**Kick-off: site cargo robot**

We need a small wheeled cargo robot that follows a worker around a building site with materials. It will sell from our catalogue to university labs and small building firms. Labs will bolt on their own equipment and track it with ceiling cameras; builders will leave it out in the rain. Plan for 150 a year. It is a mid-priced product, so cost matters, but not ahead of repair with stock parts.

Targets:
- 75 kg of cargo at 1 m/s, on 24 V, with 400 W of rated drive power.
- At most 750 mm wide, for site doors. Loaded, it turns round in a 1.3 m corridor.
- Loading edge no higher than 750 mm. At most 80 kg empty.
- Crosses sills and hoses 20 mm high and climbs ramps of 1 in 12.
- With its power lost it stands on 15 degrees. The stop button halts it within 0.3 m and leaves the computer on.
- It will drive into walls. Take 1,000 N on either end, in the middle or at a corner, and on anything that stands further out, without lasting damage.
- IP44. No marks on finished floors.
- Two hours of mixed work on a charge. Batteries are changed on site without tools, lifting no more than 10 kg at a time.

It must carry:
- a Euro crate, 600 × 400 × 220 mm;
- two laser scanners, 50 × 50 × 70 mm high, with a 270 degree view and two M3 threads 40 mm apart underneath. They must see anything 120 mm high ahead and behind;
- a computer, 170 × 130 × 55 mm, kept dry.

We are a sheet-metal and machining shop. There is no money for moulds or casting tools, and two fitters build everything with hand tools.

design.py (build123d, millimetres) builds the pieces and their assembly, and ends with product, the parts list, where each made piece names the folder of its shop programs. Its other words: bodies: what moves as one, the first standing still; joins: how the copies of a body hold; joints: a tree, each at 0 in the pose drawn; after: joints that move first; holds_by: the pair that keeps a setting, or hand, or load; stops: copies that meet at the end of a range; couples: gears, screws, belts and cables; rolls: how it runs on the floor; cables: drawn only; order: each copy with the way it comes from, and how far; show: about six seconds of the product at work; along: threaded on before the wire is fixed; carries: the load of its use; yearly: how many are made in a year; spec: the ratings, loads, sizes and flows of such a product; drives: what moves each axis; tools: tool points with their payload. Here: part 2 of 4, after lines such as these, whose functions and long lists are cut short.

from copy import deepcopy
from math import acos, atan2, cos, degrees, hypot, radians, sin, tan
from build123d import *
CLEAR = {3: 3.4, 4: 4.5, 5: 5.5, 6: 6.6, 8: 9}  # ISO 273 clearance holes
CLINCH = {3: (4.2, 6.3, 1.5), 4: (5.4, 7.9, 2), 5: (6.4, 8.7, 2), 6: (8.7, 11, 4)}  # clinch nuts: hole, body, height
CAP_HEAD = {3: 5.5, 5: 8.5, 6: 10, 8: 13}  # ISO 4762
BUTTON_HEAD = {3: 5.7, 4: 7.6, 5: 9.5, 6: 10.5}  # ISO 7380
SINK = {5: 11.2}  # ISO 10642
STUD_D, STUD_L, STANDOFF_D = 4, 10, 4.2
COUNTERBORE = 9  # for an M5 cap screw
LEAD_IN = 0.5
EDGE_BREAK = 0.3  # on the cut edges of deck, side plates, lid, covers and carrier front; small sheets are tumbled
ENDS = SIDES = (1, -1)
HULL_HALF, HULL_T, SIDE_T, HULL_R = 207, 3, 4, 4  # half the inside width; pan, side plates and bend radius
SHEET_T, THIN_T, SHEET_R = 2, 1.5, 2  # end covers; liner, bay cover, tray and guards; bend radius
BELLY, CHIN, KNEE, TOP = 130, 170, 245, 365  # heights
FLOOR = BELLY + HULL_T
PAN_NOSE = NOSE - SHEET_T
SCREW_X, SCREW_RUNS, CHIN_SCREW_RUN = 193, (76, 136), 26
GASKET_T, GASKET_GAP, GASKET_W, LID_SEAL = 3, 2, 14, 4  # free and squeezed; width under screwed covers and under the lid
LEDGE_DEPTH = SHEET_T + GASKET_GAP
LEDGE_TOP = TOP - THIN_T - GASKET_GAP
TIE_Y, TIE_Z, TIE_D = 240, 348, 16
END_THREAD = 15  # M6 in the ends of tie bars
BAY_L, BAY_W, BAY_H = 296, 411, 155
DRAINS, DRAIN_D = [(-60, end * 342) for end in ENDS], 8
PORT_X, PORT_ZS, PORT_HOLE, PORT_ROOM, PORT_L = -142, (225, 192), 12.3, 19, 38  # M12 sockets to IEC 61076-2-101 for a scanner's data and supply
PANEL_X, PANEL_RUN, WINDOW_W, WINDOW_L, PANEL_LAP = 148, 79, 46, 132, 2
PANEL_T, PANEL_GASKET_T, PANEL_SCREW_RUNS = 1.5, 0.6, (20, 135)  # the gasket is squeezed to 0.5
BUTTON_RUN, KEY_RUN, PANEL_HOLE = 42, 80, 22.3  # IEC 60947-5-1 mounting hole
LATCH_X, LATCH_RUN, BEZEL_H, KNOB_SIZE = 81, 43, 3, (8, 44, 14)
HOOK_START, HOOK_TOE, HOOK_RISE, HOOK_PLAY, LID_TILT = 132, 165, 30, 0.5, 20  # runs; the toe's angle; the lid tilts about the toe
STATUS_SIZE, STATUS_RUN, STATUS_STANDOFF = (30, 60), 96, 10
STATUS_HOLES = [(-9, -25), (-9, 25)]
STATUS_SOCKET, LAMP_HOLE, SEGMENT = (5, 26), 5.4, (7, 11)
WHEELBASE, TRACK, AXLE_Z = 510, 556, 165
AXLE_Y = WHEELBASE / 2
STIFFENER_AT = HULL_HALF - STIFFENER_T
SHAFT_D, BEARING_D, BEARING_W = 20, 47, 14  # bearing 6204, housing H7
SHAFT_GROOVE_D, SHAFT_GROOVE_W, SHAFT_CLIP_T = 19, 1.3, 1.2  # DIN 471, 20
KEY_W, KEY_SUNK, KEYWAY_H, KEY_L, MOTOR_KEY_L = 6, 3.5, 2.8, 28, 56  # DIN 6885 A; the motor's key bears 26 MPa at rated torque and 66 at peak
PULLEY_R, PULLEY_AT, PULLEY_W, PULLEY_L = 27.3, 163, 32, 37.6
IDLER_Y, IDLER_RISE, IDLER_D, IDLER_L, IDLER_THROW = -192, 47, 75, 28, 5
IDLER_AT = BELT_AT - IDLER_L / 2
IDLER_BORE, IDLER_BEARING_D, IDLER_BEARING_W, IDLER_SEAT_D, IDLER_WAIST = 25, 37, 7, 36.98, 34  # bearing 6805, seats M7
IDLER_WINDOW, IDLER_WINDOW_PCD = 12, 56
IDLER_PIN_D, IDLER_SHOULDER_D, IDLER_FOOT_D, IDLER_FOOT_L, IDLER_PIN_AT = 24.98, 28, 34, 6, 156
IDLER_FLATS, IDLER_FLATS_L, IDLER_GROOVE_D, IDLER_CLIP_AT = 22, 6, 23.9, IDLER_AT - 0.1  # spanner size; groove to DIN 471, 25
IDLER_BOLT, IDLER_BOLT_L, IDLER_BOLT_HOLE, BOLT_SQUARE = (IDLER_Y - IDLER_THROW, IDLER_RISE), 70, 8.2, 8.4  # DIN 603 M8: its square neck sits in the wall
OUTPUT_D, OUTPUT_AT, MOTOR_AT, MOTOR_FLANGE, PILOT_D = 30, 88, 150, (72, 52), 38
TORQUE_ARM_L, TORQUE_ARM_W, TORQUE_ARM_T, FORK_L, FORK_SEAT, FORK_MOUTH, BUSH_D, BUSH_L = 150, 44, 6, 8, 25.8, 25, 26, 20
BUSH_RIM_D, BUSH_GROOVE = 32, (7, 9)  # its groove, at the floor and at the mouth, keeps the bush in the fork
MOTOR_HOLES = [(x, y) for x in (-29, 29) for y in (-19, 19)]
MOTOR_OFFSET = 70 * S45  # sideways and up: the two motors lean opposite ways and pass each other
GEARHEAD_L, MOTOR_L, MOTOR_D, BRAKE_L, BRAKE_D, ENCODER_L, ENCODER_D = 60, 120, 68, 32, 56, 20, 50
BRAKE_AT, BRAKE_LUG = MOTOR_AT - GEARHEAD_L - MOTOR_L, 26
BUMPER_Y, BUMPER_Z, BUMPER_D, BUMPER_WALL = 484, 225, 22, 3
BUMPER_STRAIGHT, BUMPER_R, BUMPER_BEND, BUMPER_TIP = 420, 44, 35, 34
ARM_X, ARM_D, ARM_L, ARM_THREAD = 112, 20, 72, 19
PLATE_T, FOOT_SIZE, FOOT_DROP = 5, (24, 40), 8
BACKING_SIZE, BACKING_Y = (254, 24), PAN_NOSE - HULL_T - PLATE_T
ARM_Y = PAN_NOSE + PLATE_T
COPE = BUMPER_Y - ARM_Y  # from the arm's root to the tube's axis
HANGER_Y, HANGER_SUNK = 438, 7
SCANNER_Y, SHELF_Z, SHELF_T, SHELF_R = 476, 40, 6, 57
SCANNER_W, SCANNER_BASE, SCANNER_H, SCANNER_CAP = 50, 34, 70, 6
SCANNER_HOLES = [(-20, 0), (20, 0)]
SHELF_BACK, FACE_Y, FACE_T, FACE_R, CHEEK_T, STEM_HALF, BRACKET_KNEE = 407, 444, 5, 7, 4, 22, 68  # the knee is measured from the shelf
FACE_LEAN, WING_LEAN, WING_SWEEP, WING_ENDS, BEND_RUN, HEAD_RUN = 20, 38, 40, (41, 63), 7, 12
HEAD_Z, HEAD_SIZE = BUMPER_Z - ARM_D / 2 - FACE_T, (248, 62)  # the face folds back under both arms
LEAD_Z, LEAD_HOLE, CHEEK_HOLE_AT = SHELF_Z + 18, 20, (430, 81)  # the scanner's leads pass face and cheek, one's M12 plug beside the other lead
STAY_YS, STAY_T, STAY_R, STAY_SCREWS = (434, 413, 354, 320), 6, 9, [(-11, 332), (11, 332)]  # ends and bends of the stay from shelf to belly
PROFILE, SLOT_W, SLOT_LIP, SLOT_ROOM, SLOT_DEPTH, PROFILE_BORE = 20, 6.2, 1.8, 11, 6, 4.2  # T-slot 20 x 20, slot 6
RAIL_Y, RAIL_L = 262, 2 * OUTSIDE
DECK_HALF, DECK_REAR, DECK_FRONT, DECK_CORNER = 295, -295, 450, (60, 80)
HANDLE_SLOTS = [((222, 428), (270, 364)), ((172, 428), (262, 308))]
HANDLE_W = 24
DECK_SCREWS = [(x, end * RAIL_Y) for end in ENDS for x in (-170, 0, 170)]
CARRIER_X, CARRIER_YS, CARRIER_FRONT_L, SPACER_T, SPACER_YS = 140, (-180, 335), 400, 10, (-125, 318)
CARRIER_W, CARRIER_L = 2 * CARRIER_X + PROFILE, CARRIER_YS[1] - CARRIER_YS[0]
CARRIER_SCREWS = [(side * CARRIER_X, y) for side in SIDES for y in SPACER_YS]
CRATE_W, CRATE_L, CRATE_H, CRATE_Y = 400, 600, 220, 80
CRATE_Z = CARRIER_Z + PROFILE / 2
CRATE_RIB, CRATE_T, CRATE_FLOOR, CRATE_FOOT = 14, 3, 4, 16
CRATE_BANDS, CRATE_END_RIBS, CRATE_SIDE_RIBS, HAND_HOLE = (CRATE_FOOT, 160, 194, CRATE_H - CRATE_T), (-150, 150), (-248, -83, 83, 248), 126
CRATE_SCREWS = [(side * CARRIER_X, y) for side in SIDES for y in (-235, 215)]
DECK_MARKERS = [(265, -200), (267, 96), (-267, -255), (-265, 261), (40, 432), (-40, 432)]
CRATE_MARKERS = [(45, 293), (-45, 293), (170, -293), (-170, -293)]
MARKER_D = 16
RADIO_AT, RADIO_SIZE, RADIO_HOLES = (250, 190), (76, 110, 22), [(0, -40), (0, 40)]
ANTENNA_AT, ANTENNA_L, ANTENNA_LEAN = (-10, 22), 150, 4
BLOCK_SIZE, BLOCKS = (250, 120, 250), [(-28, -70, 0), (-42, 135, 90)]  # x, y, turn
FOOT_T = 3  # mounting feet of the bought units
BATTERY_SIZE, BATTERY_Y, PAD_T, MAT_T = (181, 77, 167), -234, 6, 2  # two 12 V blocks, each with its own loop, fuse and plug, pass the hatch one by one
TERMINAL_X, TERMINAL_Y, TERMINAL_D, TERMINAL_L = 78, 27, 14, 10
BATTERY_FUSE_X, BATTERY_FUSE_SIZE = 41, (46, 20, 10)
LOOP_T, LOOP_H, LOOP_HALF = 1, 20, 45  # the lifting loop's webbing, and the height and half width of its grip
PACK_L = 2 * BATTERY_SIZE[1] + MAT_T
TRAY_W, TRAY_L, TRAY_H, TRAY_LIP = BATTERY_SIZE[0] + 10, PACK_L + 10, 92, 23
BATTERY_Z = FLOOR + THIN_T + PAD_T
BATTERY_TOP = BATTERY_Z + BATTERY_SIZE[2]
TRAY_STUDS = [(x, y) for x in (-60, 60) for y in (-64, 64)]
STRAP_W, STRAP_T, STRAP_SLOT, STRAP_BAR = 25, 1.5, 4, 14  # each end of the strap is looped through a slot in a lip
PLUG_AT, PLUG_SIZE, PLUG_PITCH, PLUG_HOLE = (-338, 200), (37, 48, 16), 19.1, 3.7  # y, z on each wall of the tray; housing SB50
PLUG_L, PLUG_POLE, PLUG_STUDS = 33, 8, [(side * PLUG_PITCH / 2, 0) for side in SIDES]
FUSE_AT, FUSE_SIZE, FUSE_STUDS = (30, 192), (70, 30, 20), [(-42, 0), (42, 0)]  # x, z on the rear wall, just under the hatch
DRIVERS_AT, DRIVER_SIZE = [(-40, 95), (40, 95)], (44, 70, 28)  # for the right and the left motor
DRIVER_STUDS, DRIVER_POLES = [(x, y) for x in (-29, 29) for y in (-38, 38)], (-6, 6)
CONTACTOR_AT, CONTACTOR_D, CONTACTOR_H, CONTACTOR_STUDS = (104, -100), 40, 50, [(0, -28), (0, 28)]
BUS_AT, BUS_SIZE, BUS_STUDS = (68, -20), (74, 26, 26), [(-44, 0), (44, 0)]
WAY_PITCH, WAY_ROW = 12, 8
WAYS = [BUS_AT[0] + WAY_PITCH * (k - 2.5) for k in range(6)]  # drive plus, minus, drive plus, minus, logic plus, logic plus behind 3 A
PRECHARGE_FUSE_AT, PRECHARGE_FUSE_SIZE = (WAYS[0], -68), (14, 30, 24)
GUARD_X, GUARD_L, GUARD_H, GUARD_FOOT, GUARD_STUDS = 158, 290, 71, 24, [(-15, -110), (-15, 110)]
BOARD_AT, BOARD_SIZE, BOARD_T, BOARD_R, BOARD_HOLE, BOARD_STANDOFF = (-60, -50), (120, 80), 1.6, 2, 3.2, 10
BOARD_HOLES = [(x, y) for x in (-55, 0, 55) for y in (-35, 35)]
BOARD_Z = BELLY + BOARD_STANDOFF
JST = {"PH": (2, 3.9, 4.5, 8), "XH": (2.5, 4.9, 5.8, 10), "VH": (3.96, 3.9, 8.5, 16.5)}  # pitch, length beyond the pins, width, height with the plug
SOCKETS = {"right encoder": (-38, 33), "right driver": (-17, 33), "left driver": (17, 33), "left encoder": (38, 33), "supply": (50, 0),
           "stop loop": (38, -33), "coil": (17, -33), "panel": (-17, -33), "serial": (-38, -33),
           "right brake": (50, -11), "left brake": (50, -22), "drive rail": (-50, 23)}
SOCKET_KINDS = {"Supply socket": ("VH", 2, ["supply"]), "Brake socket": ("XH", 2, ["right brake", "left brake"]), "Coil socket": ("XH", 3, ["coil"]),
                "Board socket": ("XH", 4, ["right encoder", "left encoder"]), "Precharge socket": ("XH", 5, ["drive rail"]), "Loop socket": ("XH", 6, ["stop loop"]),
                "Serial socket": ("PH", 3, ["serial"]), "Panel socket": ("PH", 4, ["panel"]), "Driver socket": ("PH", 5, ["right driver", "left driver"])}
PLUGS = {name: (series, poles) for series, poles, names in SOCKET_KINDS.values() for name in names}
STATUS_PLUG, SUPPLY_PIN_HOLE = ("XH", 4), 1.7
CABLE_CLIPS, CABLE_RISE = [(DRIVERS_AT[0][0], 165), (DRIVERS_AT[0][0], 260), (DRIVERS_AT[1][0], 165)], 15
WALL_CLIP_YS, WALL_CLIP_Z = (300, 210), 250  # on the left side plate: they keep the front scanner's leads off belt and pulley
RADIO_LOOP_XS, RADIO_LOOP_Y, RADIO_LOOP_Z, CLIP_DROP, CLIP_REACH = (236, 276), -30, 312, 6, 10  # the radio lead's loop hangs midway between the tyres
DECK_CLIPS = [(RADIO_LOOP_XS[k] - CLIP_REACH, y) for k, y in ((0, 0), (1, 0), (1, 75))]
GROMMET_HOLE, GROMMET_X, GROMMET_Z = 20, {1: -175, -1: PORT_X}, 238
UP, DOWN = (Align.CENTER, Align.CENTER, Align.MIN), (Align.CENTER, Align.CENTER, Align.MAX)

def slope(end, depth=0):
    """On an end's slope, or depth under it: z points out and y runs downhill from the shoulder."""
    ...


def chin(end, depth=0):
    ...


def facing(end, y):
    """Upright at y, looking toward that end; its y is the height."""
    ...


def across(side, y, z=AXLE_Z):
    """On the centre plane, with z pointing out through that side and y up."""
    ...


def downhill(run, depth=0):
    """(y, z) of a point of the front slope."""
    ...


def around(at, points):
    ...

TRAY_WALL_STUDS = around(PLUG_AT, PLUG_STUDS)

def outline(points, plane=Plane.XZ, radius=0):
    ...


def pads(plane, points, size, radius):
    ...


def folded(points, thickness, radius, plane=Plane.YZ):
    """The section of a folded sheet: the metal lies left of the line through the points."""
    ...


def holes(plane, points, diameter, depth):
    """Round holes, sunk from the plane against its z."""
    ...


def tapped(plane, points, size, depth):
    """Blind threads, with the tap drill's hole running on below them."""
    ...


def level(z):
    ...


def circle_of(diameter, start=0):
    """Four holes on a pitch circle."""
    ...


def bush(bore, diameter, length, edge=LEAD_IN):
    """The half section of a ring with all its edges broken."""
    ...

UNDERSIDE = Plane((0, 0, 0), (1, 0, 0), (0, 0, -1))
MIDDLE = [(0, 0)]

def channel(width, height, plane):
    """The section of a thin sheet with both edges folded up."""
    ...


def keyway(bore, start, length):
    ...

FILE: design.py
def idler_sleeve_section():
    pin, collar, foot = IDLER_PIN_D / 2, IDLER_SHOULDER_D / 2, IDLER_FOOT_D / 2
    shoulder, length = IDLER_AT + IDLER_L - IDLER_PIN_AT, STIFFENER_AT - IDLER_PIN_AT
    return [(pin - LEAD_IN, 0), (pin, LEAD_IN), (pin, shoulder), (collar, shoulder), (collar, length - IDLER_FOOT_L), (foot, length - IDLER_FOOT_L), (foot, length)]


IDLER_GROOVE = (IDLER_CLIP_AT - IDLER_PIN_AT - SHAFT_GROOVE_W, IDLER_CLIP_AT - IDLER_PIN_AT)
IDLER_WINDOWS = circle_of(IDLER_WINDOW_PCD) + circle_of(IDLER_WINDOW_PCD, 45)


def make_idler_sleeve():
    """An eccentric: a spanner on its flats sets the belt, and one nut clamps it, both through the hatch with the batteries out."""
    section, floor = idler_sleeve_section(), IDLER_GROOVE_D / 2
    (foot, length), (low, high) = section[-1], IDLER_GROOVE
    with BuildPart() as sleeve:
        revolve(outline([(0, 0), *section, (0, length)]), Axis.Z)
        revolve(outline([(floor, low), (foot, low), (foot, high), (floor, high)]), Axis.Z, mode=Mode.SUBTRACT)
        with Locations(*[(0, side * (IDLER_FLATS + foot) / 2) for side in SIDES]):
            Box(2 * foot, foot, IDLER_FLATS_L, align=UP, mode=Mode.SUBTRACT)
        holes(level(length), [(-IDLER_THROW, 0)], IDLER_BOLT_HOLE, length)
    return sleeve.part


def make_idler_roller():
    with BuildPart() as roller:
        revolve(bush(IDLER_SEAT_D, IDLER_D, IDLER_L), Axis.Z)
        with Locations((0, 0, IDLER_L / 2)):
            Cylinder(IDLER_SEAT_D / 2 + 1, IDLER_L - 2 * IDLER_BEARING_W)
        holes(level(IDLER_L), MIDDLE, IDLER_WAIST, IDLER_L)
        holes(level(IDLER_L), IDLER_WINDOWS, IDLER_WINDOW, IDLER_L)
    return roller.part


def make_belt_guard():
    with BuildPart() as guard:
        extrude(folded([(-GUARD_FOOT, 0), (0, 0), (0, GUARD_H)], THIN_T, SHEET_R, Plane.XZ), GUARD_L / 2, both=True)
        holes(level(THIN_T), GUARD_STUDS, CLEAR[4], THIN_T)
    return guard.part


def make_torque_arm():
    (wide, high), neck, tip = (s / 2 for s in MOTOR_FLANGE), TORQUE_ARM_W / 2, TORQUE_ARM_L + FORK_L
    mouth, rim = FORK_MOUTH / 2, 2
    half = [(wide + rim, -high - rim), (wide + rim, high + rim), (neck, high + rim), (neck, tip), (mouth + 1.5, tip), (mouth, tip - 3), (mouth, TORQUE_ARM_L)]
    with BuildPart() as arm:
        with BuildSketch() as plan:
            Polygon(*half, *[(-x, y) for x, y in half[::-1]], align=None)
            fillet(plan.vertices().sort_by(Axis.Y)[:6], 7)
            with Locations((0, TORQUE_ARM_L)):
                Circle(FORK_SEAT / 2, mode=Mode.SUBTRACT)
        extrude(amount=TORQUE_ARM_T)
        holes(level(TORQUE_ARM_T), MIDDLE, PILOT_D + 0.3, TORQUE_ARM_T)
        holes(level(TORQUE_ARM_T), MOTOR_HOLES, CLEAR[6], TORQUE_ARM_T)
    return arm.part


def make_torque_bush():
    (floor, mouth), bore, rim = (w / 2 for w in BUSH_GROOVE), (TIE_D - 0.2) / 2, BUSH_RIM_D / 2
    half = [(bore, BUSH_L / 2), (rim, BUSH_L / 2), (rim, mouth), (BUSH_D / 2, floor)]
    with BuildPart() as part:
        revolve(outline(half + [(r, -z) for r, z in half[::-1]]), Axis.Z)
    return part.part


def make_gearhead():
    with BuildPart() as case:
        with BuildSketch():
            SlotCenterPoint((MOTOR_OFFSET / 2, MOTOR_OFFSET / 2), (0, 0), 60)
            with Locations((MOTOR_OFFSET, MOTOR_OFFSET)):
                Circle(MOTOR_D / 2 + 2)
        extrude(amount=-GEARHEAD_L)
        extrude(pads(Plane.XY, MIDDLE, MOTOR_FLANGE, 7), -12)
        Cylinder(PILOT_D / 2 - 0.02, 4, align=UP)
        holes(level(4), MIDDLE, OUTPUT_D + 0.1, GEARHEAD_L + 4)
        holes(Plane.XY, MOTOR_HOLES, 6, 14)
    return case.part


MOTOR_LUGS = [DRIVERS_AT[0][0] + x for x in DRIVER_POLES]  # in line with the driver's terminals


def make_motor():
    with BuildPart() as motor:
        Cylinder(MOTOR_D / 2, MOTOR_L, align=DOWN)
        chamfer(motor.edges().sort_by(Axis.Z)[0], 3)
        with Locations(*[(0, -MOTOR_D / 2, at - MOTOR_AT + GEARHEAD_L) for at in MOTOR_LUGS]):
            Box(8, 8, 8)
    return motor.part


def make_brake():
    with BuildPart() as brake:
        Cylinder(BRAKE_D / 2, BRAKE_L, align=DOWN)
        chamfer(brake.edges().sort_by(Axis.Z)[0], 1)
        with Locations((0, -BRAKE_D / 2, -BRAKE_LUG)):
            Box(8, 8, 8)
    return brake.part


def make_encoder():
    with BuildPart() as encoder:
        Cylinder(ENCODER_D / 2, ENCODER_L, align=DOWN)
        fillet(encoder.edges().sort_by(Axis.Z)[0], 3)
        with Locations((0, -ENCODER_D / 2, -ENCODER_L / 2)):
            Box(14, 8, 8)
    return encoder.part


def make_output_shaft():
    with BuildPart() as shaft:
        revolve(bush(SHAFT_D, OUTPUT_D, PULLEY_AT - OUTPUT_AT), Axis.Z)
        keyway(SHAFT_D, 0, PULLEY_AT - OUTPUT_AT)
    return shaft.part


# ---------------------------------------------------------------- bumpers and scanners
def bumper_path():
    """The tube's axis: a straight, and two tips that are swept back."""
    corner = BUMPER_R * tan(radians(BUMPER_BEND / 2))
    x, leg = BUMPER_STRAIGHT / 2 + corner, BUMPER_TIP + corner
    tip_x, tip_y = x + leg * cos(radians(BUMPER_BEND)), -leg * sin(radians(BUMPER_BEND))
    with BuildLine() as path:
        FilletPolyline((-tip_x, tip_y), (-x, 0), (x, 0), (tip_x, tip_y), radius=BUMPER_R)
    return path.wire()


def make_bumper_tube():
    path = bumper_path()
    with BuildPart() as tube:
        with BuildSketch(Plane(path @ 0, (0, 0, 1), path % 0)):
            Circle(BUMPER_D / 2)
            Circle(BUMPER_D / 2 - BUMPER_WALL, mode=Mode.SUBTRACT)
        sweep(path=path)
        holes(facing(1, BUMPER_D), [(side * ARM_X, 0) for side in SIDES], CLEAR[6], 2 * BUMPER_D)
    return tube.part


def make_tube_plug():
    bore = BUMPER_D / 2 - BUMPER_WALL
    with BuildPart() as plug:
        Cylinder(BUMPER_D / 2, 3, align=UP)
        fillet(plug.edges().sort_by(Axis.Z)[-1], 2)
        Cylinder(bore - 1, 12, align=DOWN)
        with Locations(*[(0, 0, -z) for z in (3, 6, 9)]):
            Cone(bore - 1, bore + 0.35, 2, align=DOWN)
    return plug.part


def make_bumper_arm():
    with BuildPart() as arm:
        Cylinder(ARM_D / 2, ARM_L, align=UP)
        chamfer(arm.edges().filter_by(GeomType.CIRCLE), LEAD_IN)
        tapped(UNDERSIDE, MIDDLE, 8, ARM_THREAD)
        tapped(level(ARM_L), MIDDLE, 6, ARM_THREAD)
        holes(Plane.YZ.offset(ARM_D), [(0, COPE)], BUMPER_D, 2 * ARM_D)
        holes(facing(1, ARM_D / 2), [(0, HANGER_Y - ARM_Y)], CLEAR[5], ARM_D + 1)
        holes(facing(1, ARM_D / 2 + 1), [(0, HANGER_Y - ARM_Y)], COUNTERBORE, HANGER_SUNK + 1)
    return arm.part


def make_bumper_foot():
    with BuildPart() as foot:
        extrude(pads(Plane.XY, [(0, -FOOT_DROP)], FOOT_SIZE, 4), PLATE_T)
        holes(level(PLATE_T), MIDDLE, CLEAR[8], PLATE_T)
    return foot.part


def make_backing_bar():  # spreads a bump over the nose wall
    with BuildPart() as bar:
        extrude(pads(Plane.XY, MIDDLE, BACKING_SIZE, 4), PLATE_T)
        holes(level(PLATE_T), [(side * ARM_X, 0) for side in SIDES], CLEAR[8], PLATE_T)
    return bar.part


def leaning(angle):
    """The back of a bracket sheet above its knee; y runs up the sheet."""
    return Plane((0, 0, BRACKET_KNEE), (1, 0, 0), (0, -cos(radians(angle)), sin(radians(angle))))


def up_the_sheet(plane, run):
    return tuple(plane.origin + plane.y_dir * run)[1:]


def bracket_foot(plane, thickness):
    return folded([up_the_sheet(plane, BEND_RUN), (0, BRACKET_KNEE), (0, 0)], thickness, FACE_R)


# how far the seam between face and wing moves outward on each of them, for each mm of height
FACE_SPREAD = (tan(radians(WING_LEAN)) - tan(radians(FACE_LEAN)) * cos(radians(WING_SWEEP))) / sin(radians(WING_SWEEP))
WING_SPREAD = FACE_SPREAD * cos(radians(WING_SWEEP)) - tan(radians(FACE_LEAN)) * sin(radians(WING_SWEEP))
BRACKET_H = HEAD_Z - SHELF_Z
WING_RUNS = BEND_RUN, (BRACKET_H - BRACKET_KNEE) / cos(radians(WING_LEAN))
WINGS = [Pos(side * STEM_HALF, FACE_Y, SHELF_Z) * Rot(0, 0, -side * WING_SWEEP) for side in SIDES]
WING_EDGE = [(WINGS[0] * leaning(WING_LEAN).location * Pos(x, run)).position for x, run in zip(WING_ENDS, WING_RUNS)]


def make_bracket_face():
    plane, steep, hanger = leaning(FACE_LEAN), cos(radians(FACE_LEAN)), HANGER_Y - FACE_Y
    top = (BRACKET_H - BRACKET_KNEE) / steep
    half = [(STEM_HALF + run * steep * FACE_SPREAD, run) for run in (BEND_RUN, top - HEAD_RUN)]
    head = [(hanger - HEAD_SIZE[1] / 2, BRACKET_H), up_the_sheet(plane, top), up_the_sheet(plane, top - HEAD_RUN)]
    with BuildPart() as face:
        extrude(bracket_foot(plane, FACE_T), STEM_HALF, both=True)
        extrude(outline(half + [(-x, run) for x, run in half[::-1]], plane), FACE_T, dir=-plane.z_dir)
        extrude(folded(head, FACE_T, FACE_R), half[1][0], both=True)
        extrude(pads(level(BRACKET_H), [(0, hanger)], HEAD_SIZE, 6), FACE_T)
        holes(level(BRACKET_H + FACE_T), [(side * ARM_X, hanger) for side in SIDES], CLINCH[5][0], FACE_T)
        holes(facing(1, FACE_T), [(0, LEAD_Z - SHELF_Z)], LEAD_HOLE, FACE_T)
    return face.part


def make_right_wing():
    plane, steep = leaning(WING_LEAN), cos(radians(WING_LEAN))
    with BuildPart() as wing:
        extrude(bracket_foot(plane, FACE_T), WING_ENDS[0], dir=(1, 0, 0))
        extrude(outline([*zip(WING_ENDS, WING_RUNS), *[(run * steep * WING_SPREAD, run) for run in WING_RUNS[::-1]]], plane), FACE_T, dir=-plane.z_dir)
    return wing.part


def make_left_wing():
    return mirror(make_right_wing(), Plane.YZ)


def cheek_plane(side):
    """Runs straight back from a wing's outer edge; x is forward."""
    low, high = WING_EDGE
    return Plane((side * low.X, 0, low.Z), (0, 1, 0), (high.Z - low.Z, 0, side * (low.X - high.X))).offset(min(side, 0) * CHEEK_T)


def make_bracket_cheek():
    low, high = (cheek_plane(1).to_local_coords(point) for point in WING_EDGE)
    with BuildPart() as cheek:
        extrude(outline([(SHELF_BACK, 0), (low.X, 0), (high.X, high.Y), (SHELF_BACK, high.Y)], Plane.XY, 2), CHEEK_T, dir=(0, 0, 1))
        holes(level(CHEEK_T), [CHEEK_HOLE_AT], LEAD_HOLE, CHEEK_T)
    return cheek.part


def make_bracket_stay():  # the shelf stands ahead of the bumper, and this leads a bump on it into the belly
    line = list(zip(STAY_YS, 2 * [SHELF_Z] + 2 * [BELLY - STAY_T]))
    with BuildPart() as stay:
        extrude(folded(line[::-1], STAY_T, STAY_R), STEM_HALF, both=True)
        holes(level(BELLY), STAY_SCREWS, CLEAR[6], STAY_T)
    return stay.part


def make_scanner_shelf():
    with BuildPart() as shelf:
        with BuildSketch() as plan:
            Circle(SHELF_R)
            Rectangle(2 * SHELF_R, SCANNER_Y - SHELF_BACK, align=(Align.CENTER, Align.MAX))
            fillet(plan.vertices().group_by(Axis.Y)[0], 6)
        extrude(amount=SHELF_T)
        holes(level(SHELF_T), SCANNER_HOLES, CLEAR[3], SHELF_T)
    return shelf.part


def make_scanner():
    with BuildPart() as scanner:
        extrude(pads(Plane.XY, MIDDLE, (SCANNER_W, SCANNER_W), 4), SCANNER_BASE)
        chamfer(scanner.edges().group_by(Axis.Z)[-1], 1.5)
        with Locations((0, 0, SCANNER_BASE)):
            Cone(19, 21, SCANNER_H - SCANNER_BASE - SCANNER_CAP, align=UP)
        holes(UNDERSIDE, SCANNER_HOLES, 3, 6)
    return scanner.part


def make_scanner_cap():
    with BuildPart() as cap:
        Cylinder(21.5, SCANNER_CAP, align=UP)
        fillet(cap.edges().sort_by(Axis.Z)[-1], 2.5)
    return cap.part


# ---------------------------------------------------------------- rails, deck, carrier and crate
def profile_outline():
    """The corners of the T-slot section, anticlockwise."""
    face, mouth, room = PROFILE / 2, SLOT_W / 2, SLOT_ROOM / 2
    half = [(face - LEAD_IN, face), (mouth, face), (mouth, face - SLOT_LIP), (room, face - SLOT_LIP), (room, room + 2), (face - SLOT_DEPTH - 2, face - SLOT_DEPTH)]
    quarter, corners = half + [(-x, y) for x, y in half[::-1]], []
    for _ in range(4):
        corners += quarter
        quarter = [(-y, x) for x, y in quarter]
    return corners


def slotted_bar(length, screw_x=None):
    """A length of profile along x: counterbored for two screws across it, or else tapped at both ends."""
    with BuildPart() as bar:
        extrude(outline(profile_outline(), Plane.YZ), length / 2, both=True)
        holes(Plane.YZ.offset(length / 2), MIDDLE, PROFILE_BORE, length)
        for side in SIDES:
            if screw_x:
                holes(level(PROFILE / 2), [(side * screw_x, 0)], CLEAR[5], PROFILE)
                holes(level(PROFILE / 2), [(side * screw_x, 0)], COUNTERBORE, SLOT_DEPTH)
            else:
                holes(across(side, 0, 0).offset(length / 2), MIDDLE, 5, END_THREAD)
    return bar.part


def make_rail():
    return slotted_bar(RAIL_L, SCREW_X)


def make_carrier_side():
    return slotted_bar(CARRIER_L)


def make_carrier_front():
    with BuildPart() as bar:
        Box(CARRIER_FRONT_L, PROFILE, PROFILE)
        chamfer(bar.faces().filter_by(Axis.X).edges(), EDGE_BREAK)
        add(slotted_bar(CARRIER_FRONT_L, CARRIER_X), mode=Mode.INTERSECT)
    return bar.part


def make_carrier_rear():
    return slotted_bar(CARRIER_W, CARRIER_X)


def make_carrier_spacer():
    with BuildPart() as spacer:
        Box(CARRIER_W, PROFILE, SPACER_T)
        holes(level(SPACER_T / 2), [(side * CARRIER_X, 0) for side in SIDES], CLEAR[5], SPACER_T)
    return spacer.part


def make_slot_nut():
    """z = 0 is the face of the profile."""
    half = [(2.9, -0.6), (2.9, -SLOT_LIP), (5.2, -SLOT_LIP), (5.2, -2.5), (2.9, -4.8)]
    with BuildPart() as nut:
        extrude(outline(half + [(-y, z) for y, z in half[::-1]], Plane.YZ), 6, both=True)
        holes(Plane.XY, MIDDLE, 5, SLOT_DEPTH)
    return nut.part


def make_deck():
    half = [(DECK_HALF, DECK_REAR), (DECK_HALF, DECK_FRONT - DECK_CORNER[1]), (DECK_HALF - DECK_CORNER[0], DECK_FRONT)]
    with BuildPart() as deck:
        with BuildSketch() as plan:
            Polygon(*half, *[(-x, y) for x, y in half[::-1]], align=None)
            fillet(plan.vertices().sort_by(Axis.Y)[2:], 8)
            fillet(plan.vertices().sort_by(Axis.Y)[:2], 20)
            for (x0, y0), (x1, y1) in HANDLE_SLOTS:
                for side in SIDES:
                    SlotCenterPoint((side * (x0 + x1) / 2, (y0 + y1) / 2), (side * x0, y0), HANDLE_W, mode=Mode.SUBTRACT)
        extrude(amount=PLATE_T)
        with Locations(*[(x, y, PLATE_T) for x, y in DECK_SCREWS]):
            CounterSinkHole(CLEAR[5] / 2, SINK[5] / 2, counter_sink_angle=90)
        holes(level(PLATE_T), CARRIER_SCREWS, CLEAR[5], PLATE_T)
        holes(level(PLATE_T), around(RADIO_AT, RADIO_HOLES), CLEAR[4], PLATE_T)
        holes(level(PLATE_T), DECK_MARKERS + DECK_CLIPS, 4, PLATE_T)
    return deck.part


def make_crate():
    def plan(z, inset):
        return pads(level(z), MIDDLE, (CRATE_W - 2 * inset, CRATE_L - 2 * inset), max(12 - inset / 2, 3))

    rib_h, grip_z = CRATE_H - CRATE_FOOT, CRATE_BANDS[1]
    with BuildPart() as crate:
        extrude(plan(0, CRATE_RIB + 4), CRATE_FOOT)
        extrude(plan(CRATE_FOOT, CRATE_RIB), rib_h)
        for z in CRATE_BANDS:
            extrude(plan(z, 0), CRATE_T)
        with Locations(*[(x, 0, CRATE_FOOT) for x in CRATE_END_RIBS]):
            Box(CRATE_T, CRATE_L, rib_h, align=UP)
        with Locations(*[(0, y, CRATE_FOOT) for y in CRATE_SIDE_RIBS]):
            Box(CRATE_W, CRATE_T, rib_h, align=UP)
        with Locations(*[Pos(side * (CRATE_W / 2 - 11), end * (CRATE_L / 2 - 11), CRATE_FOOT) * Rot(0, 0, 45 * side * end) for side in SIDES for end in ENDS]):
            Box(19, 2 * CRATE_T, rib_h, align=UP)
        with Locations(*[(side * (HAND_HOLE + CRATE_T) / 2, 0, grip_z) for side in SIDES]):
            Box(CRATE_T, CRATE_L, CRATE_H - grip_z, align=UP)
        with Locations((0, 0, grip_z + CRATE_T)):
            Box(HAND_HOLE, CRATE_L, CRATE_BANDS[2] - grip_z - CRATE_T, align=UP, mode=Mode.SUBTRACT)
        extrude(plan(CRATE_FOOT + CRATE_T, CRATE_RIB + CRATE_T), CRATE_H, mode=Mode.SUBTRACT)
        extrude(plan(CRATE_FLOOR, CRATE_RIB + 4 + CRATE_T), CRATE_H, mode=Mode.SUBTRACT)
        holes(level(CRATE_FLOOR), CRATE_SCREWS, CLEAR[5], CRATE_FLOOR)
        holes(level(CRATE_H), CRATE_MARKERS, CLEAR[4], CRATE_T)
    return crate.part


def make_clay_block():
    length, width, height = BLOCK_SIZE
    with BuildPart() as block:
        with BuildSketch():
            Rectangle(length, width)
            with GridLocations(48, 36, 5, 3):
                Rectangle(39, 27, mode=Mode.SUBTRACT)
            with GridLocations(20, width, 12, 2):  # plaster keys
                Rectangle(5, 5, mode=Mode.SUBTRACT)
        extrude(amount=height)
    return block.part


def make_marker():
    with BuildPart() as marker:
        Cylinder(2, 8, align=DOWN)
        Cylinder(4, 4, align=UP)
        with Locations((0, 0, MARKER_D / 2 + 2)):
            Sphere(MARKER_D / 2)
    return marker.part


def make_radio():
    with BuildPart() as radio:
        extrude(pads(Plane.XY, MIDDLE, RADIO_SIZE, 6), RADIO_SIZE[2])
        chamfer(radio.edges().group_by(Axis.Z)[-1], 2)
        with Locations(Pos(*ANTENNA_AT, RADIO_SIZE[2] - 1) * Rot(0, ANTENNA_LEAN, 0)):
            Cylinder(6, 28, align=UP)
            Cone(5, 3, ANTENNA_L, align=UP)
        holes(UNDERSIDE, RADIO_HOLES, 4, 8)
    return radio.part


# ---------------------------------------------------------------- battery and electrics
def make_battery_tray():
    relief, rear = THIN_T + SHEET_R + 2, PLUG_AT[0] - BATTERY_Y - PLUG_SIZE[0] / 2
    ear = [(0, TRAY_H), (rear, TRAY_H), (rear, TRAY_H - PLUG_SIZE[1]), (0, TRAY_H - PLUG_SIZE[1])]
    with BuildPart() as tray:
        extrude(channel(TRAY_W, TRAY_H, Plane.XZ), TRAY_L / 2 - relief, both=True)
        extrude(channel(TRAY_L, TRAY_LIP, Plane.YZ), TRAY_W / 2 - relief, both=True)
        for x in (TRAY_W / 2, THIN_T - TRAY_W / 2):
            extrude(outline(ear, Plane.YZ.offset(x)), THIN_T, dir=(-1, 0, 0))
            holes(Plane.YZ.offset(x), around((-BATTERY_Y, -FLOOR), TRAY_WALL_STUDS), 3, THIN_T)
        extrude(pads(Plane.XZ, [(0, STRAP_BAR - STRAP_SLOT / 2)], (STRAP_W + 3, STRAP_SLOT), 1), TRAY_L, both=True, mode=Mode.SUBTRACT)
        holes(level(THIN_T), TRAY_STUDS, CLEAR[4], THIN_T)
    return tray.part


def make_battery_pad():
    with BuildPart() as pad:
        extrude(pads(Plane.XY, MIDDLE, (BATTERY_SIZE[0] - 8, PACK_L - 2), 5), PAD_T)
        holes(level(PAD_T), TRAY_STUDS, 14, PAD_T)
    return pad.part


def make_battery_mat():
    with BuildPart() as mat:
        extrude(pads(Plane.XY, MIDDLE, [s - 30 for s in BATTERY_SIZE[::2]], 5), MAT_T)
    return mat.part


def make_battery():
    with BuildPart() as battery:
        extrude(pads(Plane.XY, MIDDLE, BATTERY_SIZE, 2), BATTERY_SIZE[2])
        with Locations(*[(side * TERMINAL_X, TERMINAL_Y, BATTERY_SIZE[2]) for side in SIDES]):
            Cylinder(TERMINAL_D / 2, TERMINAL_L, align=UP)  # M5 terminals under their boots
    return battery.part


def make_battery_fuse():
    with BuildPart() as holder:
        extrude(pads(Plane.XY, MIDDLE, BATTERY_FUSE_SIZE, 3), BATTERY_FUSE_SIZE[2])
    return holder.part

def make_precharge_fuse():
    with BuildPart() as holder:
        extrude(pads(Plane.XY, MIDDLE, PRECHARGE_FUSE_SIZE, 3), PRECHARGE_FUSE_SIZE[2])
    return holder.part


def make_lifting_loop():
    """Endless webbing: it passes under a block, and is taped to it so that it can't slide off."""
    flank, top = BATTERY_SIZE[0] / 2, BATTERY_SIZE[2]
    with BuildPart() as loop:
        for t, mode in ((LOOP_T, Mode.ADD), (0, Mode.SUBTRACT)):
            half = [(flank + t, -t), (flank + t, top + t), (LOOP_HALF, top + LOOP_H + t)]
            extrude(outline(half + [(-x, z) for x, z in half[::-1]]), STRAP_W / 2, both=True, mode=mode)
    return loop.part


def make_battery_strap():
    flank, outside, top = PACK_L / 2, TRAY_L / 2 + STRAP_T, BATTERY_TOP - FLOOR
    under, over = STRAP_BAR - STRAP_T, TRAY_LIP + STRAP_T
    half = [(flank, top), (flank, under), (outside, under), (outside, over), (flank + STRAP_T + 0.3, over)]
    with BuildPart() as strap:
        extrude(folded([(-y, z) for y, z in half[::-1]] + half, STRAP_T, 0.1), STRAP_W / 2, both=True)
        extrude(pads(facing(-1, -flank - STRAP_T), [(0, top - 35)], (STRAP_W + 6, 40), 3), 8)  # cam buckle, toward the hatch
    return strap.part


def feet(studs, width):
    """The mounting plate of a bought unit."""
    span = [max(2 * abs(p[k]) + 12 for p in studs) for k in (0, 1)]
    extrude(pads(Plane.XY, MIDDLE, [max(s, width) for s in span], 3), FOOT_T)
    holes(level(FOOT_T), studs, CLEAR[4], FOOT_T)


def cased_unit(size, studs, recesses=None):
    """A bought unit on feet. recesses: (pitch x, pitch y, count x, count y, length, width) of its fins, fuses or terminals."""
    with BuildPart() as unit:
        feet(studs, min(size[:2]))
        extrude(pads(Plane.XY, MIDDLE, size, 2), size[2])
        if recesses:
            with Locations((0, 0, size[2])), GridLocations(*recesses[:4]):
                Box(*recesses[4:], 5, align=DOWN, mode=Mode.SUBTRACT)
    return unit.part


def make_motor_driver():
    with BuildPart() as driver:
        add(cased_unit(DRIVER_SIZE, DRIVER_STUDS, (12, 58, 3, 2, 8, 8)))
        with Locations(*[(side * x, 0) for side in SIDES for x in (25, 29, 33)]):
            Box(1.5, 56, 22, align=UP)
    return driver.part


def make_contactor():
    with BuildPart() as contactor:
        feet(CONTACTOR_STUDS, 24)
        Cylinder(CONTACTOR_D / 2, CONTACTOR_H, align=UP)
        fillet(contactor.edges().sort_by(Axis.Z)[-1], 3)
    return contactor.part


def make_battery_socket():
    with BuildPart() as housing:
        extrude(pads(Plane.XY, MIDDLE, PLUG_SIZE, 2), PLUG_SIZE[2])
        holes(level(PLUG_SIZE[2]), PLUG_STUDS, PLUG_HOLE, PLUG_SIZE[2])
    return housing.part


def make_battery_plug():  # the part that stands out of the socket
    with BuildPart() as plug:
        extrude(pads(Plane.XY, MIDDLE, (PLUG_SIZE[0], PLUG_L), 2), PLUG_SIZE[2])
    return plug.part


def board(size, fixings):
    with BuildPart() as laminate:
        extrude(pads(Plane.XY, MIDDLE, size, BOARD_R), BOARD_T)
        holes(level(BOARD_T), fixings, BOARD_HOLE, BOARD_T)
    return laminate.part


def make_control_board():
    with BuildPart() as laminate:
        add(board(BOARD_SIZE, BOARD_HOLES))
        holes(level(BOARD_T), around(SOCKETS["supply"], pair(JST["VH"][0] / 2)), SUPPLY_PIN_HOLE, BOARD_T)
    return laminate.part


def make_status_board():
    return board(STATUS_SIZE, STATUS_HOLES)


def make_board_socket(series, poles):
    pitch, ends, width, height = JST[series]
    length = (poles - 1) * pitch + ends
    with BuildPart() as socket:
        Box(length, width, height - 3, align=UP)
        Box(length - 2, width - 1.6, height, align=UP)  # the keyed plug
    return socket.part


def make_cable_clip():
    with BuildPart() as clip:
        extrude(pads(Plane.XY, MIDDLE, (21, 20), 2), 2)
        Box(20, 6, CABLE_RISE + 4, align=UP)
        holes(facing(1, 3), [(x, CABLE_RISE) for x in DRIVER_POLES], 4.6, 6)
    return clip.part


def make_deck_clip():
    with BuildPart() as clip:
        extrude(pads(Plane.XY, [(CLIP_REACH / 2, 0)], (CLIP_REACH + 10, 10), 2), -THIN_T)
        extrude(pads(Plane.XZ, [(CLIP_REACH, -CLIP_DROP + 1)], (7, 2 * CLIP_DROP - 3), 3), 5, both=True)
        holes(facing(1, 5), [(-CLIP_REACH, -CLIP_DROP)], 3.5, 10)
        holes(Plane.XY, MIDDLE, CLEAR[4], THIN_T)
    return clip.part


def make_grommet(opening, slit=0):
    neck, lip, bore = GROMMET_HOLE / 2, GROMMET_HOLE / 2 + 1.5, opening / 2
    with BuildPart() as grommet:
        revolve(outline([(bore, 2), (lip, 2), (lip, 0), (neck, 0), (neck, -THIN_T), (neck + 0.8, -THIN_T), (neck - 1, -THIN_T - 3), (bore, -THIN_T - 3)]), Axis.Z, 360 - slit)
    return grommet.part


def make_drain_valve():
    neck = DRAIN_D / 2
    with BuildPart() as valve:
        revolve(outline([(2.5, 0.6), (neck + 1.5, 0.6), (neck + 1.5, 0), (neck, 0), (neck, -HULL_T), (neck + 0.6, -HULL_T), (1, -HULL_T - 5), (0, -HULL_T - 5),
                         (0, -HULL_T - 4), (2.5, -HULL_T)]), Axis.Z)
    return valve.part


def make_breather():
    with BuildPart() as breather:
        Cylinder(6, 6, align=DOWN)
        extrude(hexagon(16), 3)
        Cylinder(7.5, 6, align=UP)
    return breather.part


# ---------------------------------------------------------------- standard parts
def hexagon(flats, z=0):
    with BuildSketch(level(z)) as sketch:
        RegularPolygon(flats / 2, 6, major_radius=False)
    return sketch.sketch


def screw(size, length, head, key, key_depth):
    with BuildPart() as part:
        revolve(outline([(0, -length), (size / 2 - 0.4, -length), (size / 2, 0.4 - length), *head, (0, head[-1][1])]), Axis.Z)
        extrude(hexagon(key, head[-1][1]), -key_depth, mode=Mode.SUBTRACT)
    return part.part


def make_cap_screw(size, length):
    r = CAP_HEAD[size] / 2
    return screw(size, length, [(size / 2, 0), (r, 0), (r, 0.9 * size), (0.9 * r, size)], {3: 2.5, 5: 4, 6: 5, 8: 6}[size], 0.55 * size)


def make_button_screw(size, length):
    r = BUTTON_HEAD[size] / 2
    return screw(size, length, [(size / 2, 0), (r, 0), (r, 0.1 * size), (0.8 * r, 0.36 * size), (0.48 * r, 0.55 * size)], {3: 2, 4: 2.5, 5: 3, 6: 4}[size], 0.35 * size)


def make_sunk_screw(size, length):
    return screw(size, length, [(size / 2, (size - SINK[size]) / 2), (SINK[size] / 2, 0)], size - 2, 0.4 * size)


def make_hex_bolt(length):  # M8
    with BuildPart() as bolt:
        extrude(hexagon(13), 5.3)
        Cylinder(4, length, align=DOWN)
    return bolt.part


def make_nut(size, flats, height):
    with BuildPart() as nut:
        extrude(hexagon(flats), height)
        holes(level(height), MIDDLE, size, height)
    return nut.part


def make_ring(bore, diameter, height):
    """Washers, bearing rings, ring nuts and standoffs."""
    with BuildPart() as ring:
        Cylinder(diameter / 2, height, align=UP)
        holes(level(height), MIDDLE, bore, height)
    return ring.part


def make_circlip(groove, width, thickness):
    """width: outward from the groove's floor; negative in a bore."""
    eyes = [(side * 1.3 * abs(width), groove / 2 + 0.8 * width) for side in SIDES]
    with BuildPart() as clip:
        with BuildSketch():
            for (radius, y), mode in zip(sorted([(groove / 2, 0), (groove / 2 + width, -width / 4)], reverse=True), (Mode.ADD, Mode.SUBTRACT)):
                with Locations((0, y)):
                    Circle(radius, mode=mode)
            with Locations(*eyes):
                Circle(0.3 * abs(width) + 1)
                Circle(0.9, mode=Mode.SUBTRACT)
            Rectangle(1.7 * abs(width) - 1, groove, align=(Align.CENTER, Align.MIN), mode=Mode.SUBTRACT)
        extrude(amount=thickness)
    return clip.part


def make_clinch_nut(size):
    hole, body, height = CLINCH[size]
    with BuildPart() as nut:
        revolve(outline([(size / 2, -0.9), (hole / 2, -0.9), (hole / 2, 0), (body / 2, 0), (body / 2, height), (size / 2, height)]), Axis.Z)
    return nut.part


def make_stud(size=STUD_D, length=STUD_L):
    with BuildPart() as stud:
        Cylinder(size / 2, length, align=UP)
    return stud.part


def make_coach_bolt(length):  # DIN 603 M8
    with BuildPart() as bolt:
        revolve(outline([(0, -length), (4, -length), (4, 0), (10, 0), (10, 1), (8, 2.8), (4, 4.2), (0, 4.5)]), Axis.Z)
        extrude(pads(Plane.XY, MIDDLE, (BOLT_SQUARE, BOLT_SQUARE), 0.8), -5)
    return bolt.part


def make_bulkhead_socket():  # z = 0 is the outside of the wall
    with BuildPart() as port:
        extrude(hexagon(17, -HULL_T), -4)
        with Locations((0, 0, 12)):
            Cylinder(6, 28, align=DOWN)
    return port.part


def make_scanner_plug():
    with BuildPart() as plug:
        revolve(outline([(6, 4), (7.5, 4), (7.5, 15), (6.5, 16), (7.5, 17), (7.5, 28), (4, PORT_L), (0, PORT_L), (0, 13), (6, 13)]), Axis.Z)
    return plug.part


# ---------------------------------------------------------------- places
FLIP = Rot(0, 180, 0)


def on(planes, points=MIDDLE, z=0, turn=Rot()):
    """Places at the points of each plane, z above it."""
    return [plane.location * Pos(x, y, z) * turn for plane in (planes if isinstance(planes, list) else [planes]) for x, y in points]


def copies(piece, places):
    return [place * piece for place in places]


def pair(x, y=0):
    return [(side * x, y) for side in SIDES]


AXLES = [across(side, end * AXLE_Y) for end in ENDS for side in SIDES]
FRONT_AXLES, REAR_AXLES = AXLES[:2], AXLES[2:]
IDLERS = [Plane((0, IDLER_Y, AXLE_Z + IDLER_RISE), (0, 1, 0), (side, 0, 0)) for side in SIDES]
IDLER_PIVOT = [(-IDLER_THROW, 0)]
TYRES = [across(1, end * AXLE_Y).offset(side * TRACK / 2) for end in ENDS for side in SIDES]
NOSES = [facing(end, 0) for end in ENDS]
TURNS = [Plane((0, 0, 0), (end, 0, 0), (0, 0, 1)) for end in ENDS]  # what is drawn for the front, turned to each end
CHINS = [chin(end) for end in ENDS]
LID = slope(-1)
STATUS = Plane(LID.location * Pos(-PANEL_X, STATUS_RUN, -SHEET_T - STATUS_STANDOFF))
BAY_WALL, REAR_WALL = facing(1, -BAY_L / 2), facing(-1, -PAN_NOSE)
WALL_CLIPS = [across(1, y, WALL_CLIP_Z).offset(-HULL_HALF) for y in WALL_CLIP_YS]
TRAY_WALLS = [across(side, *PLUG_AT).offset(TRAY_W / 2) for side in SIDES]
BATTERIES = [Plane((0, BATTERY_Y + end * (BATTERY_SIZE[1] + MAT_T) / 2, BATTERY_Z), (-end, 0, 0), (0, 0, 1)) for end in ENDS]
LID_PIVOT = LID.from_local_coords((0, HOOK_TOE, -LEDGE_DEPTH - HULL_T))
CRATE = Plane((0, CRATE_Y, CRATE_Z), (1, 0, 0), (0, 0, 1))
RAIL_SCREWS = [p for end in ENDS for p in pair(SCREW_X, end * RAIL_Y)]
PANEL_SCREWS = [(side * PANEL_X, run) for side in SIDES for run in PANEL_SCREW_RUNS]
PORTS = [place for end in ENDS for place in on(facing(end, 0), [(-end * PORT_X, z) for z in PORT_ZS], PAN_NOSE)]
TUBE_TIPS = [Plane(bumper_path() @ u, z_dir=bumper_path() % u * way).location for u, way in ((0, -1), (1, 1))]
LATCHES = pair(LATCH_X, LATCH_RUN)
KEY_SEAT, MOTOR_AXIS = [(SHAFT_D / 2 - KEY_SUNK, 0)], [(MOTOR_OFFSET, MOTOR_OFFSET)]
UNDER_LEDGE = LEDGE_TOP - HULL_T
BAY_COVER_Z = TOP + GASKET_GAP
ALONG = Rot(0, 0, 90)


def stacked(planes, stations):
    return [plane.location * Pos(0, 0, z) for plane in planes for z in stations]


def on_bay_wall(points, z=0):
    return on(BAY_WALL, [(-x, height) for x, height in points], z)


def board_sockets(kind):
    series, poles, names = SOCKET_KINDS[kind]
    return copies(make_board_socket(series, poles), on(Plane.XY, around(BOARD_AT, [SOCKETS[name] for name in names]), BOARD_Z + BOARD_T))


# ---------------------------------------------------------------- harness
# Lugs, plugs at the bought units and the slack for lifting a unit out are left off
RED, BLACK, GREY, YELLOW = "red plastic", "black rubber", "grey plastic", "yellow plastic"


def lead(d, finish, *corners):
    """A cable along straight runs, each corner rounded to a little over three diameters."""
    points = [Vector(c) for c in corners]
    ways = [(b - a).normalized() for a, b in zip(points, points[1:])]
    through = [(points[0], ways[0])]
    for corner, a, b in zip(points[1:], ways, ways[1:]):
        setback = 3.1 * d * tan(radians(a.get_angle(b) / 2))
        through += [(corner - a * setback, a), (corner + b * setback, b)]
    return {"d": d, "finish": finish, "through": [["chassis", list(p), list(w)] for p, w in through + [(points[-1], ways[-1])]]}


def plug_height(plug):
    return JST[plug[0]][-1]


def socket(name, height, pin=0):
    """Straight up out of a socket of the control board."""
    x, y = around(BOARD_AT, [SOCKETS[name]])[0]
    return [(x + pin, y, BOARD_Z + BOARD_T + plug_height(PLUGS[name])), (x + pin, y, height)]


def behind_panel(x, run, depth=40):
    """Straight into the back of something on the rear panels."""
    return [(x, -y, z) for y, z in (downhill(run, depth + 30), downhill(run, depth))]


LEAD_X, PLUS_Y, MINUS_Y = CONTACTOR_AT[0], PLUG_AT[0] - PLUG_POLE, PLUG_AT[0] + PLUG_POLE


def battery_leads():
    """They stay on their block: the front one's plug is on the right, the rear one's on the left."""
    z, plug_top = BATTERY_TOP + TERMINAL_L / 2, PLUG_AT[1] + PLUG_SIZE[1] / 2 + PLUG_L
    fuse_in, fuse_out = (BATTERY_FUSE_X + way * BATTERY_FUSE_SIZE[0] / 2 for way in (1, -1))
    leads = []
    for side, block in zip(SIDES, BATTERIES):
        x, y = side * LEAD_X, block.origin.Y - side * TERMINAL_Y
        leads += [
            lead(4, RED, (-side * (TERMINAL_X - TERMINAL_D / 2), y, z), (-side * fuse_in, y, z)),
            lead(4, RED, (-side * fuse_out, y, z), (side * 20, y, z), (side * 50, y - 11, z), (x, y - 11, z), (x, y - 11, plug_top + 24), (x, PLUS_Y, plug_top + 24), (x, PLUS_Y, plug_top)),
            lead(4, BLACK, (side * (TERMINAL_X + TERMINAL_D / 2), y, z), (x, y, z), (x, y, plug_top + 15), (x, MINUS_Y, plug_top + 15), (x, MINUS_Y, plug_top)),
        ]
    return leads


def power_leads():
    x, low, high, plug_low = LEAD_X, FLOOR + CABLE_RISE, FLOOR + CONTACTOR_H - 11, PLUG_AT[1] - PLUG_SIZE[1] / 2
    fuse_x, fuse_y, fuse_z = FUSE_AT[0] + FUSE_SIZE[0] / 2, HULL_T + 12 - PAN_NOSE, FUSE_AT[1]
    bus_rear, bus_front, bus_top = BUS_AT[1] - BUS_SIZE[1] / 2, BUS_AT[1] + BUS_SIZE[1] / 2, FLOOR + BUS_SIZE[2]
    rear_row, front_row = BUS_AT[1] - WAY_ROW, BUS_AT[1] + WAY_ROW
    driver_rear, driver_front = (DRIVERS_AT[0][1] + way * DRIVER_SIZE[1] / 2 for way in (-1, 1))
    terminals = [at[0] + dx for at in DRIVERS_AT for dx in DRIVER_POLES]
    lug_z = AXLE_Z + MOTOR_OFFSET - MOTOR_D / 2 - 4
    return [
        lead(4, RED, (x, PLUS_Y, plug_low), (x, PLUS_Y, 162), (x, -374, 162), (x, -374, fuse_z + 7), (fuse_x + 14, fuse_y, fuse_z + 7), (fuse_x, fuse_y, fuse_z + 7)),  # right socket to fuses
        lead(4, RED, (x, MINUS_Y, plug_low), (x, MINUS_Y, low), (-x, PLUS_Y, low), (-x, PLUS_Y, plug_low)),  # series link between the sockets
        lead(4, RED, (fuse_x, fuse_y, fuse_z - 7), (116, fuse_y, fuse_z - 7), (116, -355, fuse_z - 7), (116, -330, high), (116, -170, high), (x, -145, high),
             (x, CONTACTOR_AT[1] - CONTACTOR_D / 2, high)),  # 50 A fuse to contactor
        lead(4, RED, (x, CONTACTOR_AT[1] + CONTACTOR_D / 2, high), (x, -68, high), (WAYS[2], -45, low), (WAYS[2], bus_rear, low)),  # contactor to block
        lead(4, BLACK, (-x, MINUS_Y, plug_low), (-x, MINUS_Y, low), (-x, -130, low), (WAYS[1], -130, low), (WAYS[1], bus_rear, low)),  # left socket to block
        *[lead(4, finish, (way, bus_front, low), (way, y, low), (to, y, low), (to, driver_rear, low))
          for finish, way, y, to in zip((RED, BLACK) * 2, WAYS, (15, 25, 35, 45), terminals)],  # block to drivers
        *[lead(4, finish, (side * at, AXLE_Y + side * MOTOR_OFFSET, lug_z), (side * at, AXLE_Y + side * MOTOR_OFFSET, low), (side * at, driver_front, low))
          for side in SIDES for finish, at in zip((RED, BLACK), MOTOR_LUGS)],  # drivers to motors
        lead(3, RED, (fuse_x - 10, fuse_y, fuse_z + FUSE_SIZE[1] / 2), (fuse_x - 10, fuse_y, 220), (125, fuse_y + 6, 220), (125, -235, 220), (138, -235, 262),
             *behind_panel(PANEL_X - 4, BUTTON_RUN)),  # 15 A fuse to power button
        lead(3, RED, (WAYS[4], rear_row, bus_top), (WAYS[4], rear_row, 190), (132, rear_row, 190), (132, -175, 190), (132, -175, 235), (PANEL_X + 4, -225, 260), *behind_panel(PANEL_X + 4, BUTTON_RUN)),  # button to block
        lead(3, RED, (fuse_x - 25, fuse_y, fuse_z + FUSE_SIZE[1] / 2), (fuse_x - 25, fuse_y, 226), (129, fuse_y + 6, 226), (129, -300, 226), (129, -250, 172),
             (129, rear_row, 172), (WAYS[5], rear_row, 172), (WAYS[5], rear_row, bus_top)),  # twin core from way 5 through the 3 A fuse to way 6
        *[lead(2, finish, *socket("supply", z, pin), (way, BOARD_AT[1], z), (way, row, z), (way, row, bus_top))
          for finish, pin, z, way, row in ((RED, -2, 182, WAYS[5], front_row), (BLACK, 2, 176, WAYS[1], rear_row))],  # block to control board
    ]


def signal_leads():
    encoder_x, encoder_z = BRAKE_L + ENCODER_L / 2 - BRAKE_AT, AXLE_Z + MOTOR_OFFSET - ENCODER_D / 2 - 4
    brake_x, brake_z = BRAKE_LUG - BRAKE_AT, AXLE_Z + MOTOR_OFFSET - BRAKE_D / 2 - 4
    right_y, left_y, driver_rear = AXLE_Y + MOTOR_OFFSET, AXLE_Y - MOTOR_OFFSET, DRIVERS_AT[0][1] - DRIVER_SIZE[1] / 2
    fuse_in, fuse_out = (PRECHARGE_FUSE_AT[1] + way * PRECHARGE_FUSE_SIZE[1] / 2 for way in (1, -1))
    low, riser_y = FLOOR + CABLE_RISE, fuse_out - 10

    def flat_run(name, height, y, *plan, pin=0):
        rise = socket(name, height, pin)
        return [*rise, (rise[0][0], y, height), *[(*p, height) for p in plan]]

    return [
        lead(3, GREY, *flat_run("right encoder", 169, 25, (0, 25), (0, right_y + 22), (-encoder_x, right_y + 22), (-encoder_x, right_y)), (-encoder_x, right_y, encoder_z)),
        lead(3, GREY, *flat_run("left encoder", 173, 10, (encoder_x, 10), (encoder_x, left_y)), (encoder_x, left_y, encoder_z)),
        *[lead(3, GREY, *flat_run(name, 163, 5), (x - 16, 42, 156), (x - 16, driver_rear, 156)) for name, (x, _) in zip(("right driver", "left driver"), DRIVERS_AT)],
        *[lead(3, BLACK, *(rise := socket(name, 190)), (lane, rise[0][1], 190), (lane, 100, 190), (x, 150, 166), (x, y, 166), (x, y, brake_z))
          for name, lane, x, y in (("right brake", 10, -brake_x, right_y), ("left brake", 16, brake_x, left_y))],
        lead(3, RED, (WAYS[0], BUS_AT[1] - BUS_SIZE[1] / 2, low), (WAYS[0], fuse_in, low)),  # way 1 to the 2 A fuse
        lead(2, RED, *flat_run("drive rail", 196, riser_y, (WAYS[0], riser_y)), (WAYS[0], riser_y, low), (WAYS[0], fuse_out, low)),
        lead(3, GREY, *flat_run("coil", 170, -103, (CONTACTOR_AT[0] - CONTACTOR_D / 2, -103))),
        lead(3, GREY, *flat_run("panel", 199, -140, (137, -140), (137, -185)), (137, -215, 230),
             *behind_panel(PANEL_X - STATUS_SOCKET[0], STATUS_RUN + STATUS_SOCKET[1], SHEET_T + STATUS_STANDOFF + BOARD_T + plug_height(STATUS_PLUG))),
        lead(2, YELLOW, *flat_run("stop loop", 186, -128, (-118, -128), (-118, -190), pin=2), *behind_panel(4 - PANEL_X, BUTTON_RUN)),
        lead(2, YELLOW, *behind_panel(-4 - PANEL_X, BUTTON_RUN)[::-1], *behind_panel(-4 - PANEL_X, KEY_RUN)),
        lead(2, YELLOW, *flat_run("stop loop", 186, -124, (-122, -124), (-122, -240), pin=-2), (-122, -265, 250), *behind_panel(4 - PANEL_X, KEY_RUN)),
    ]
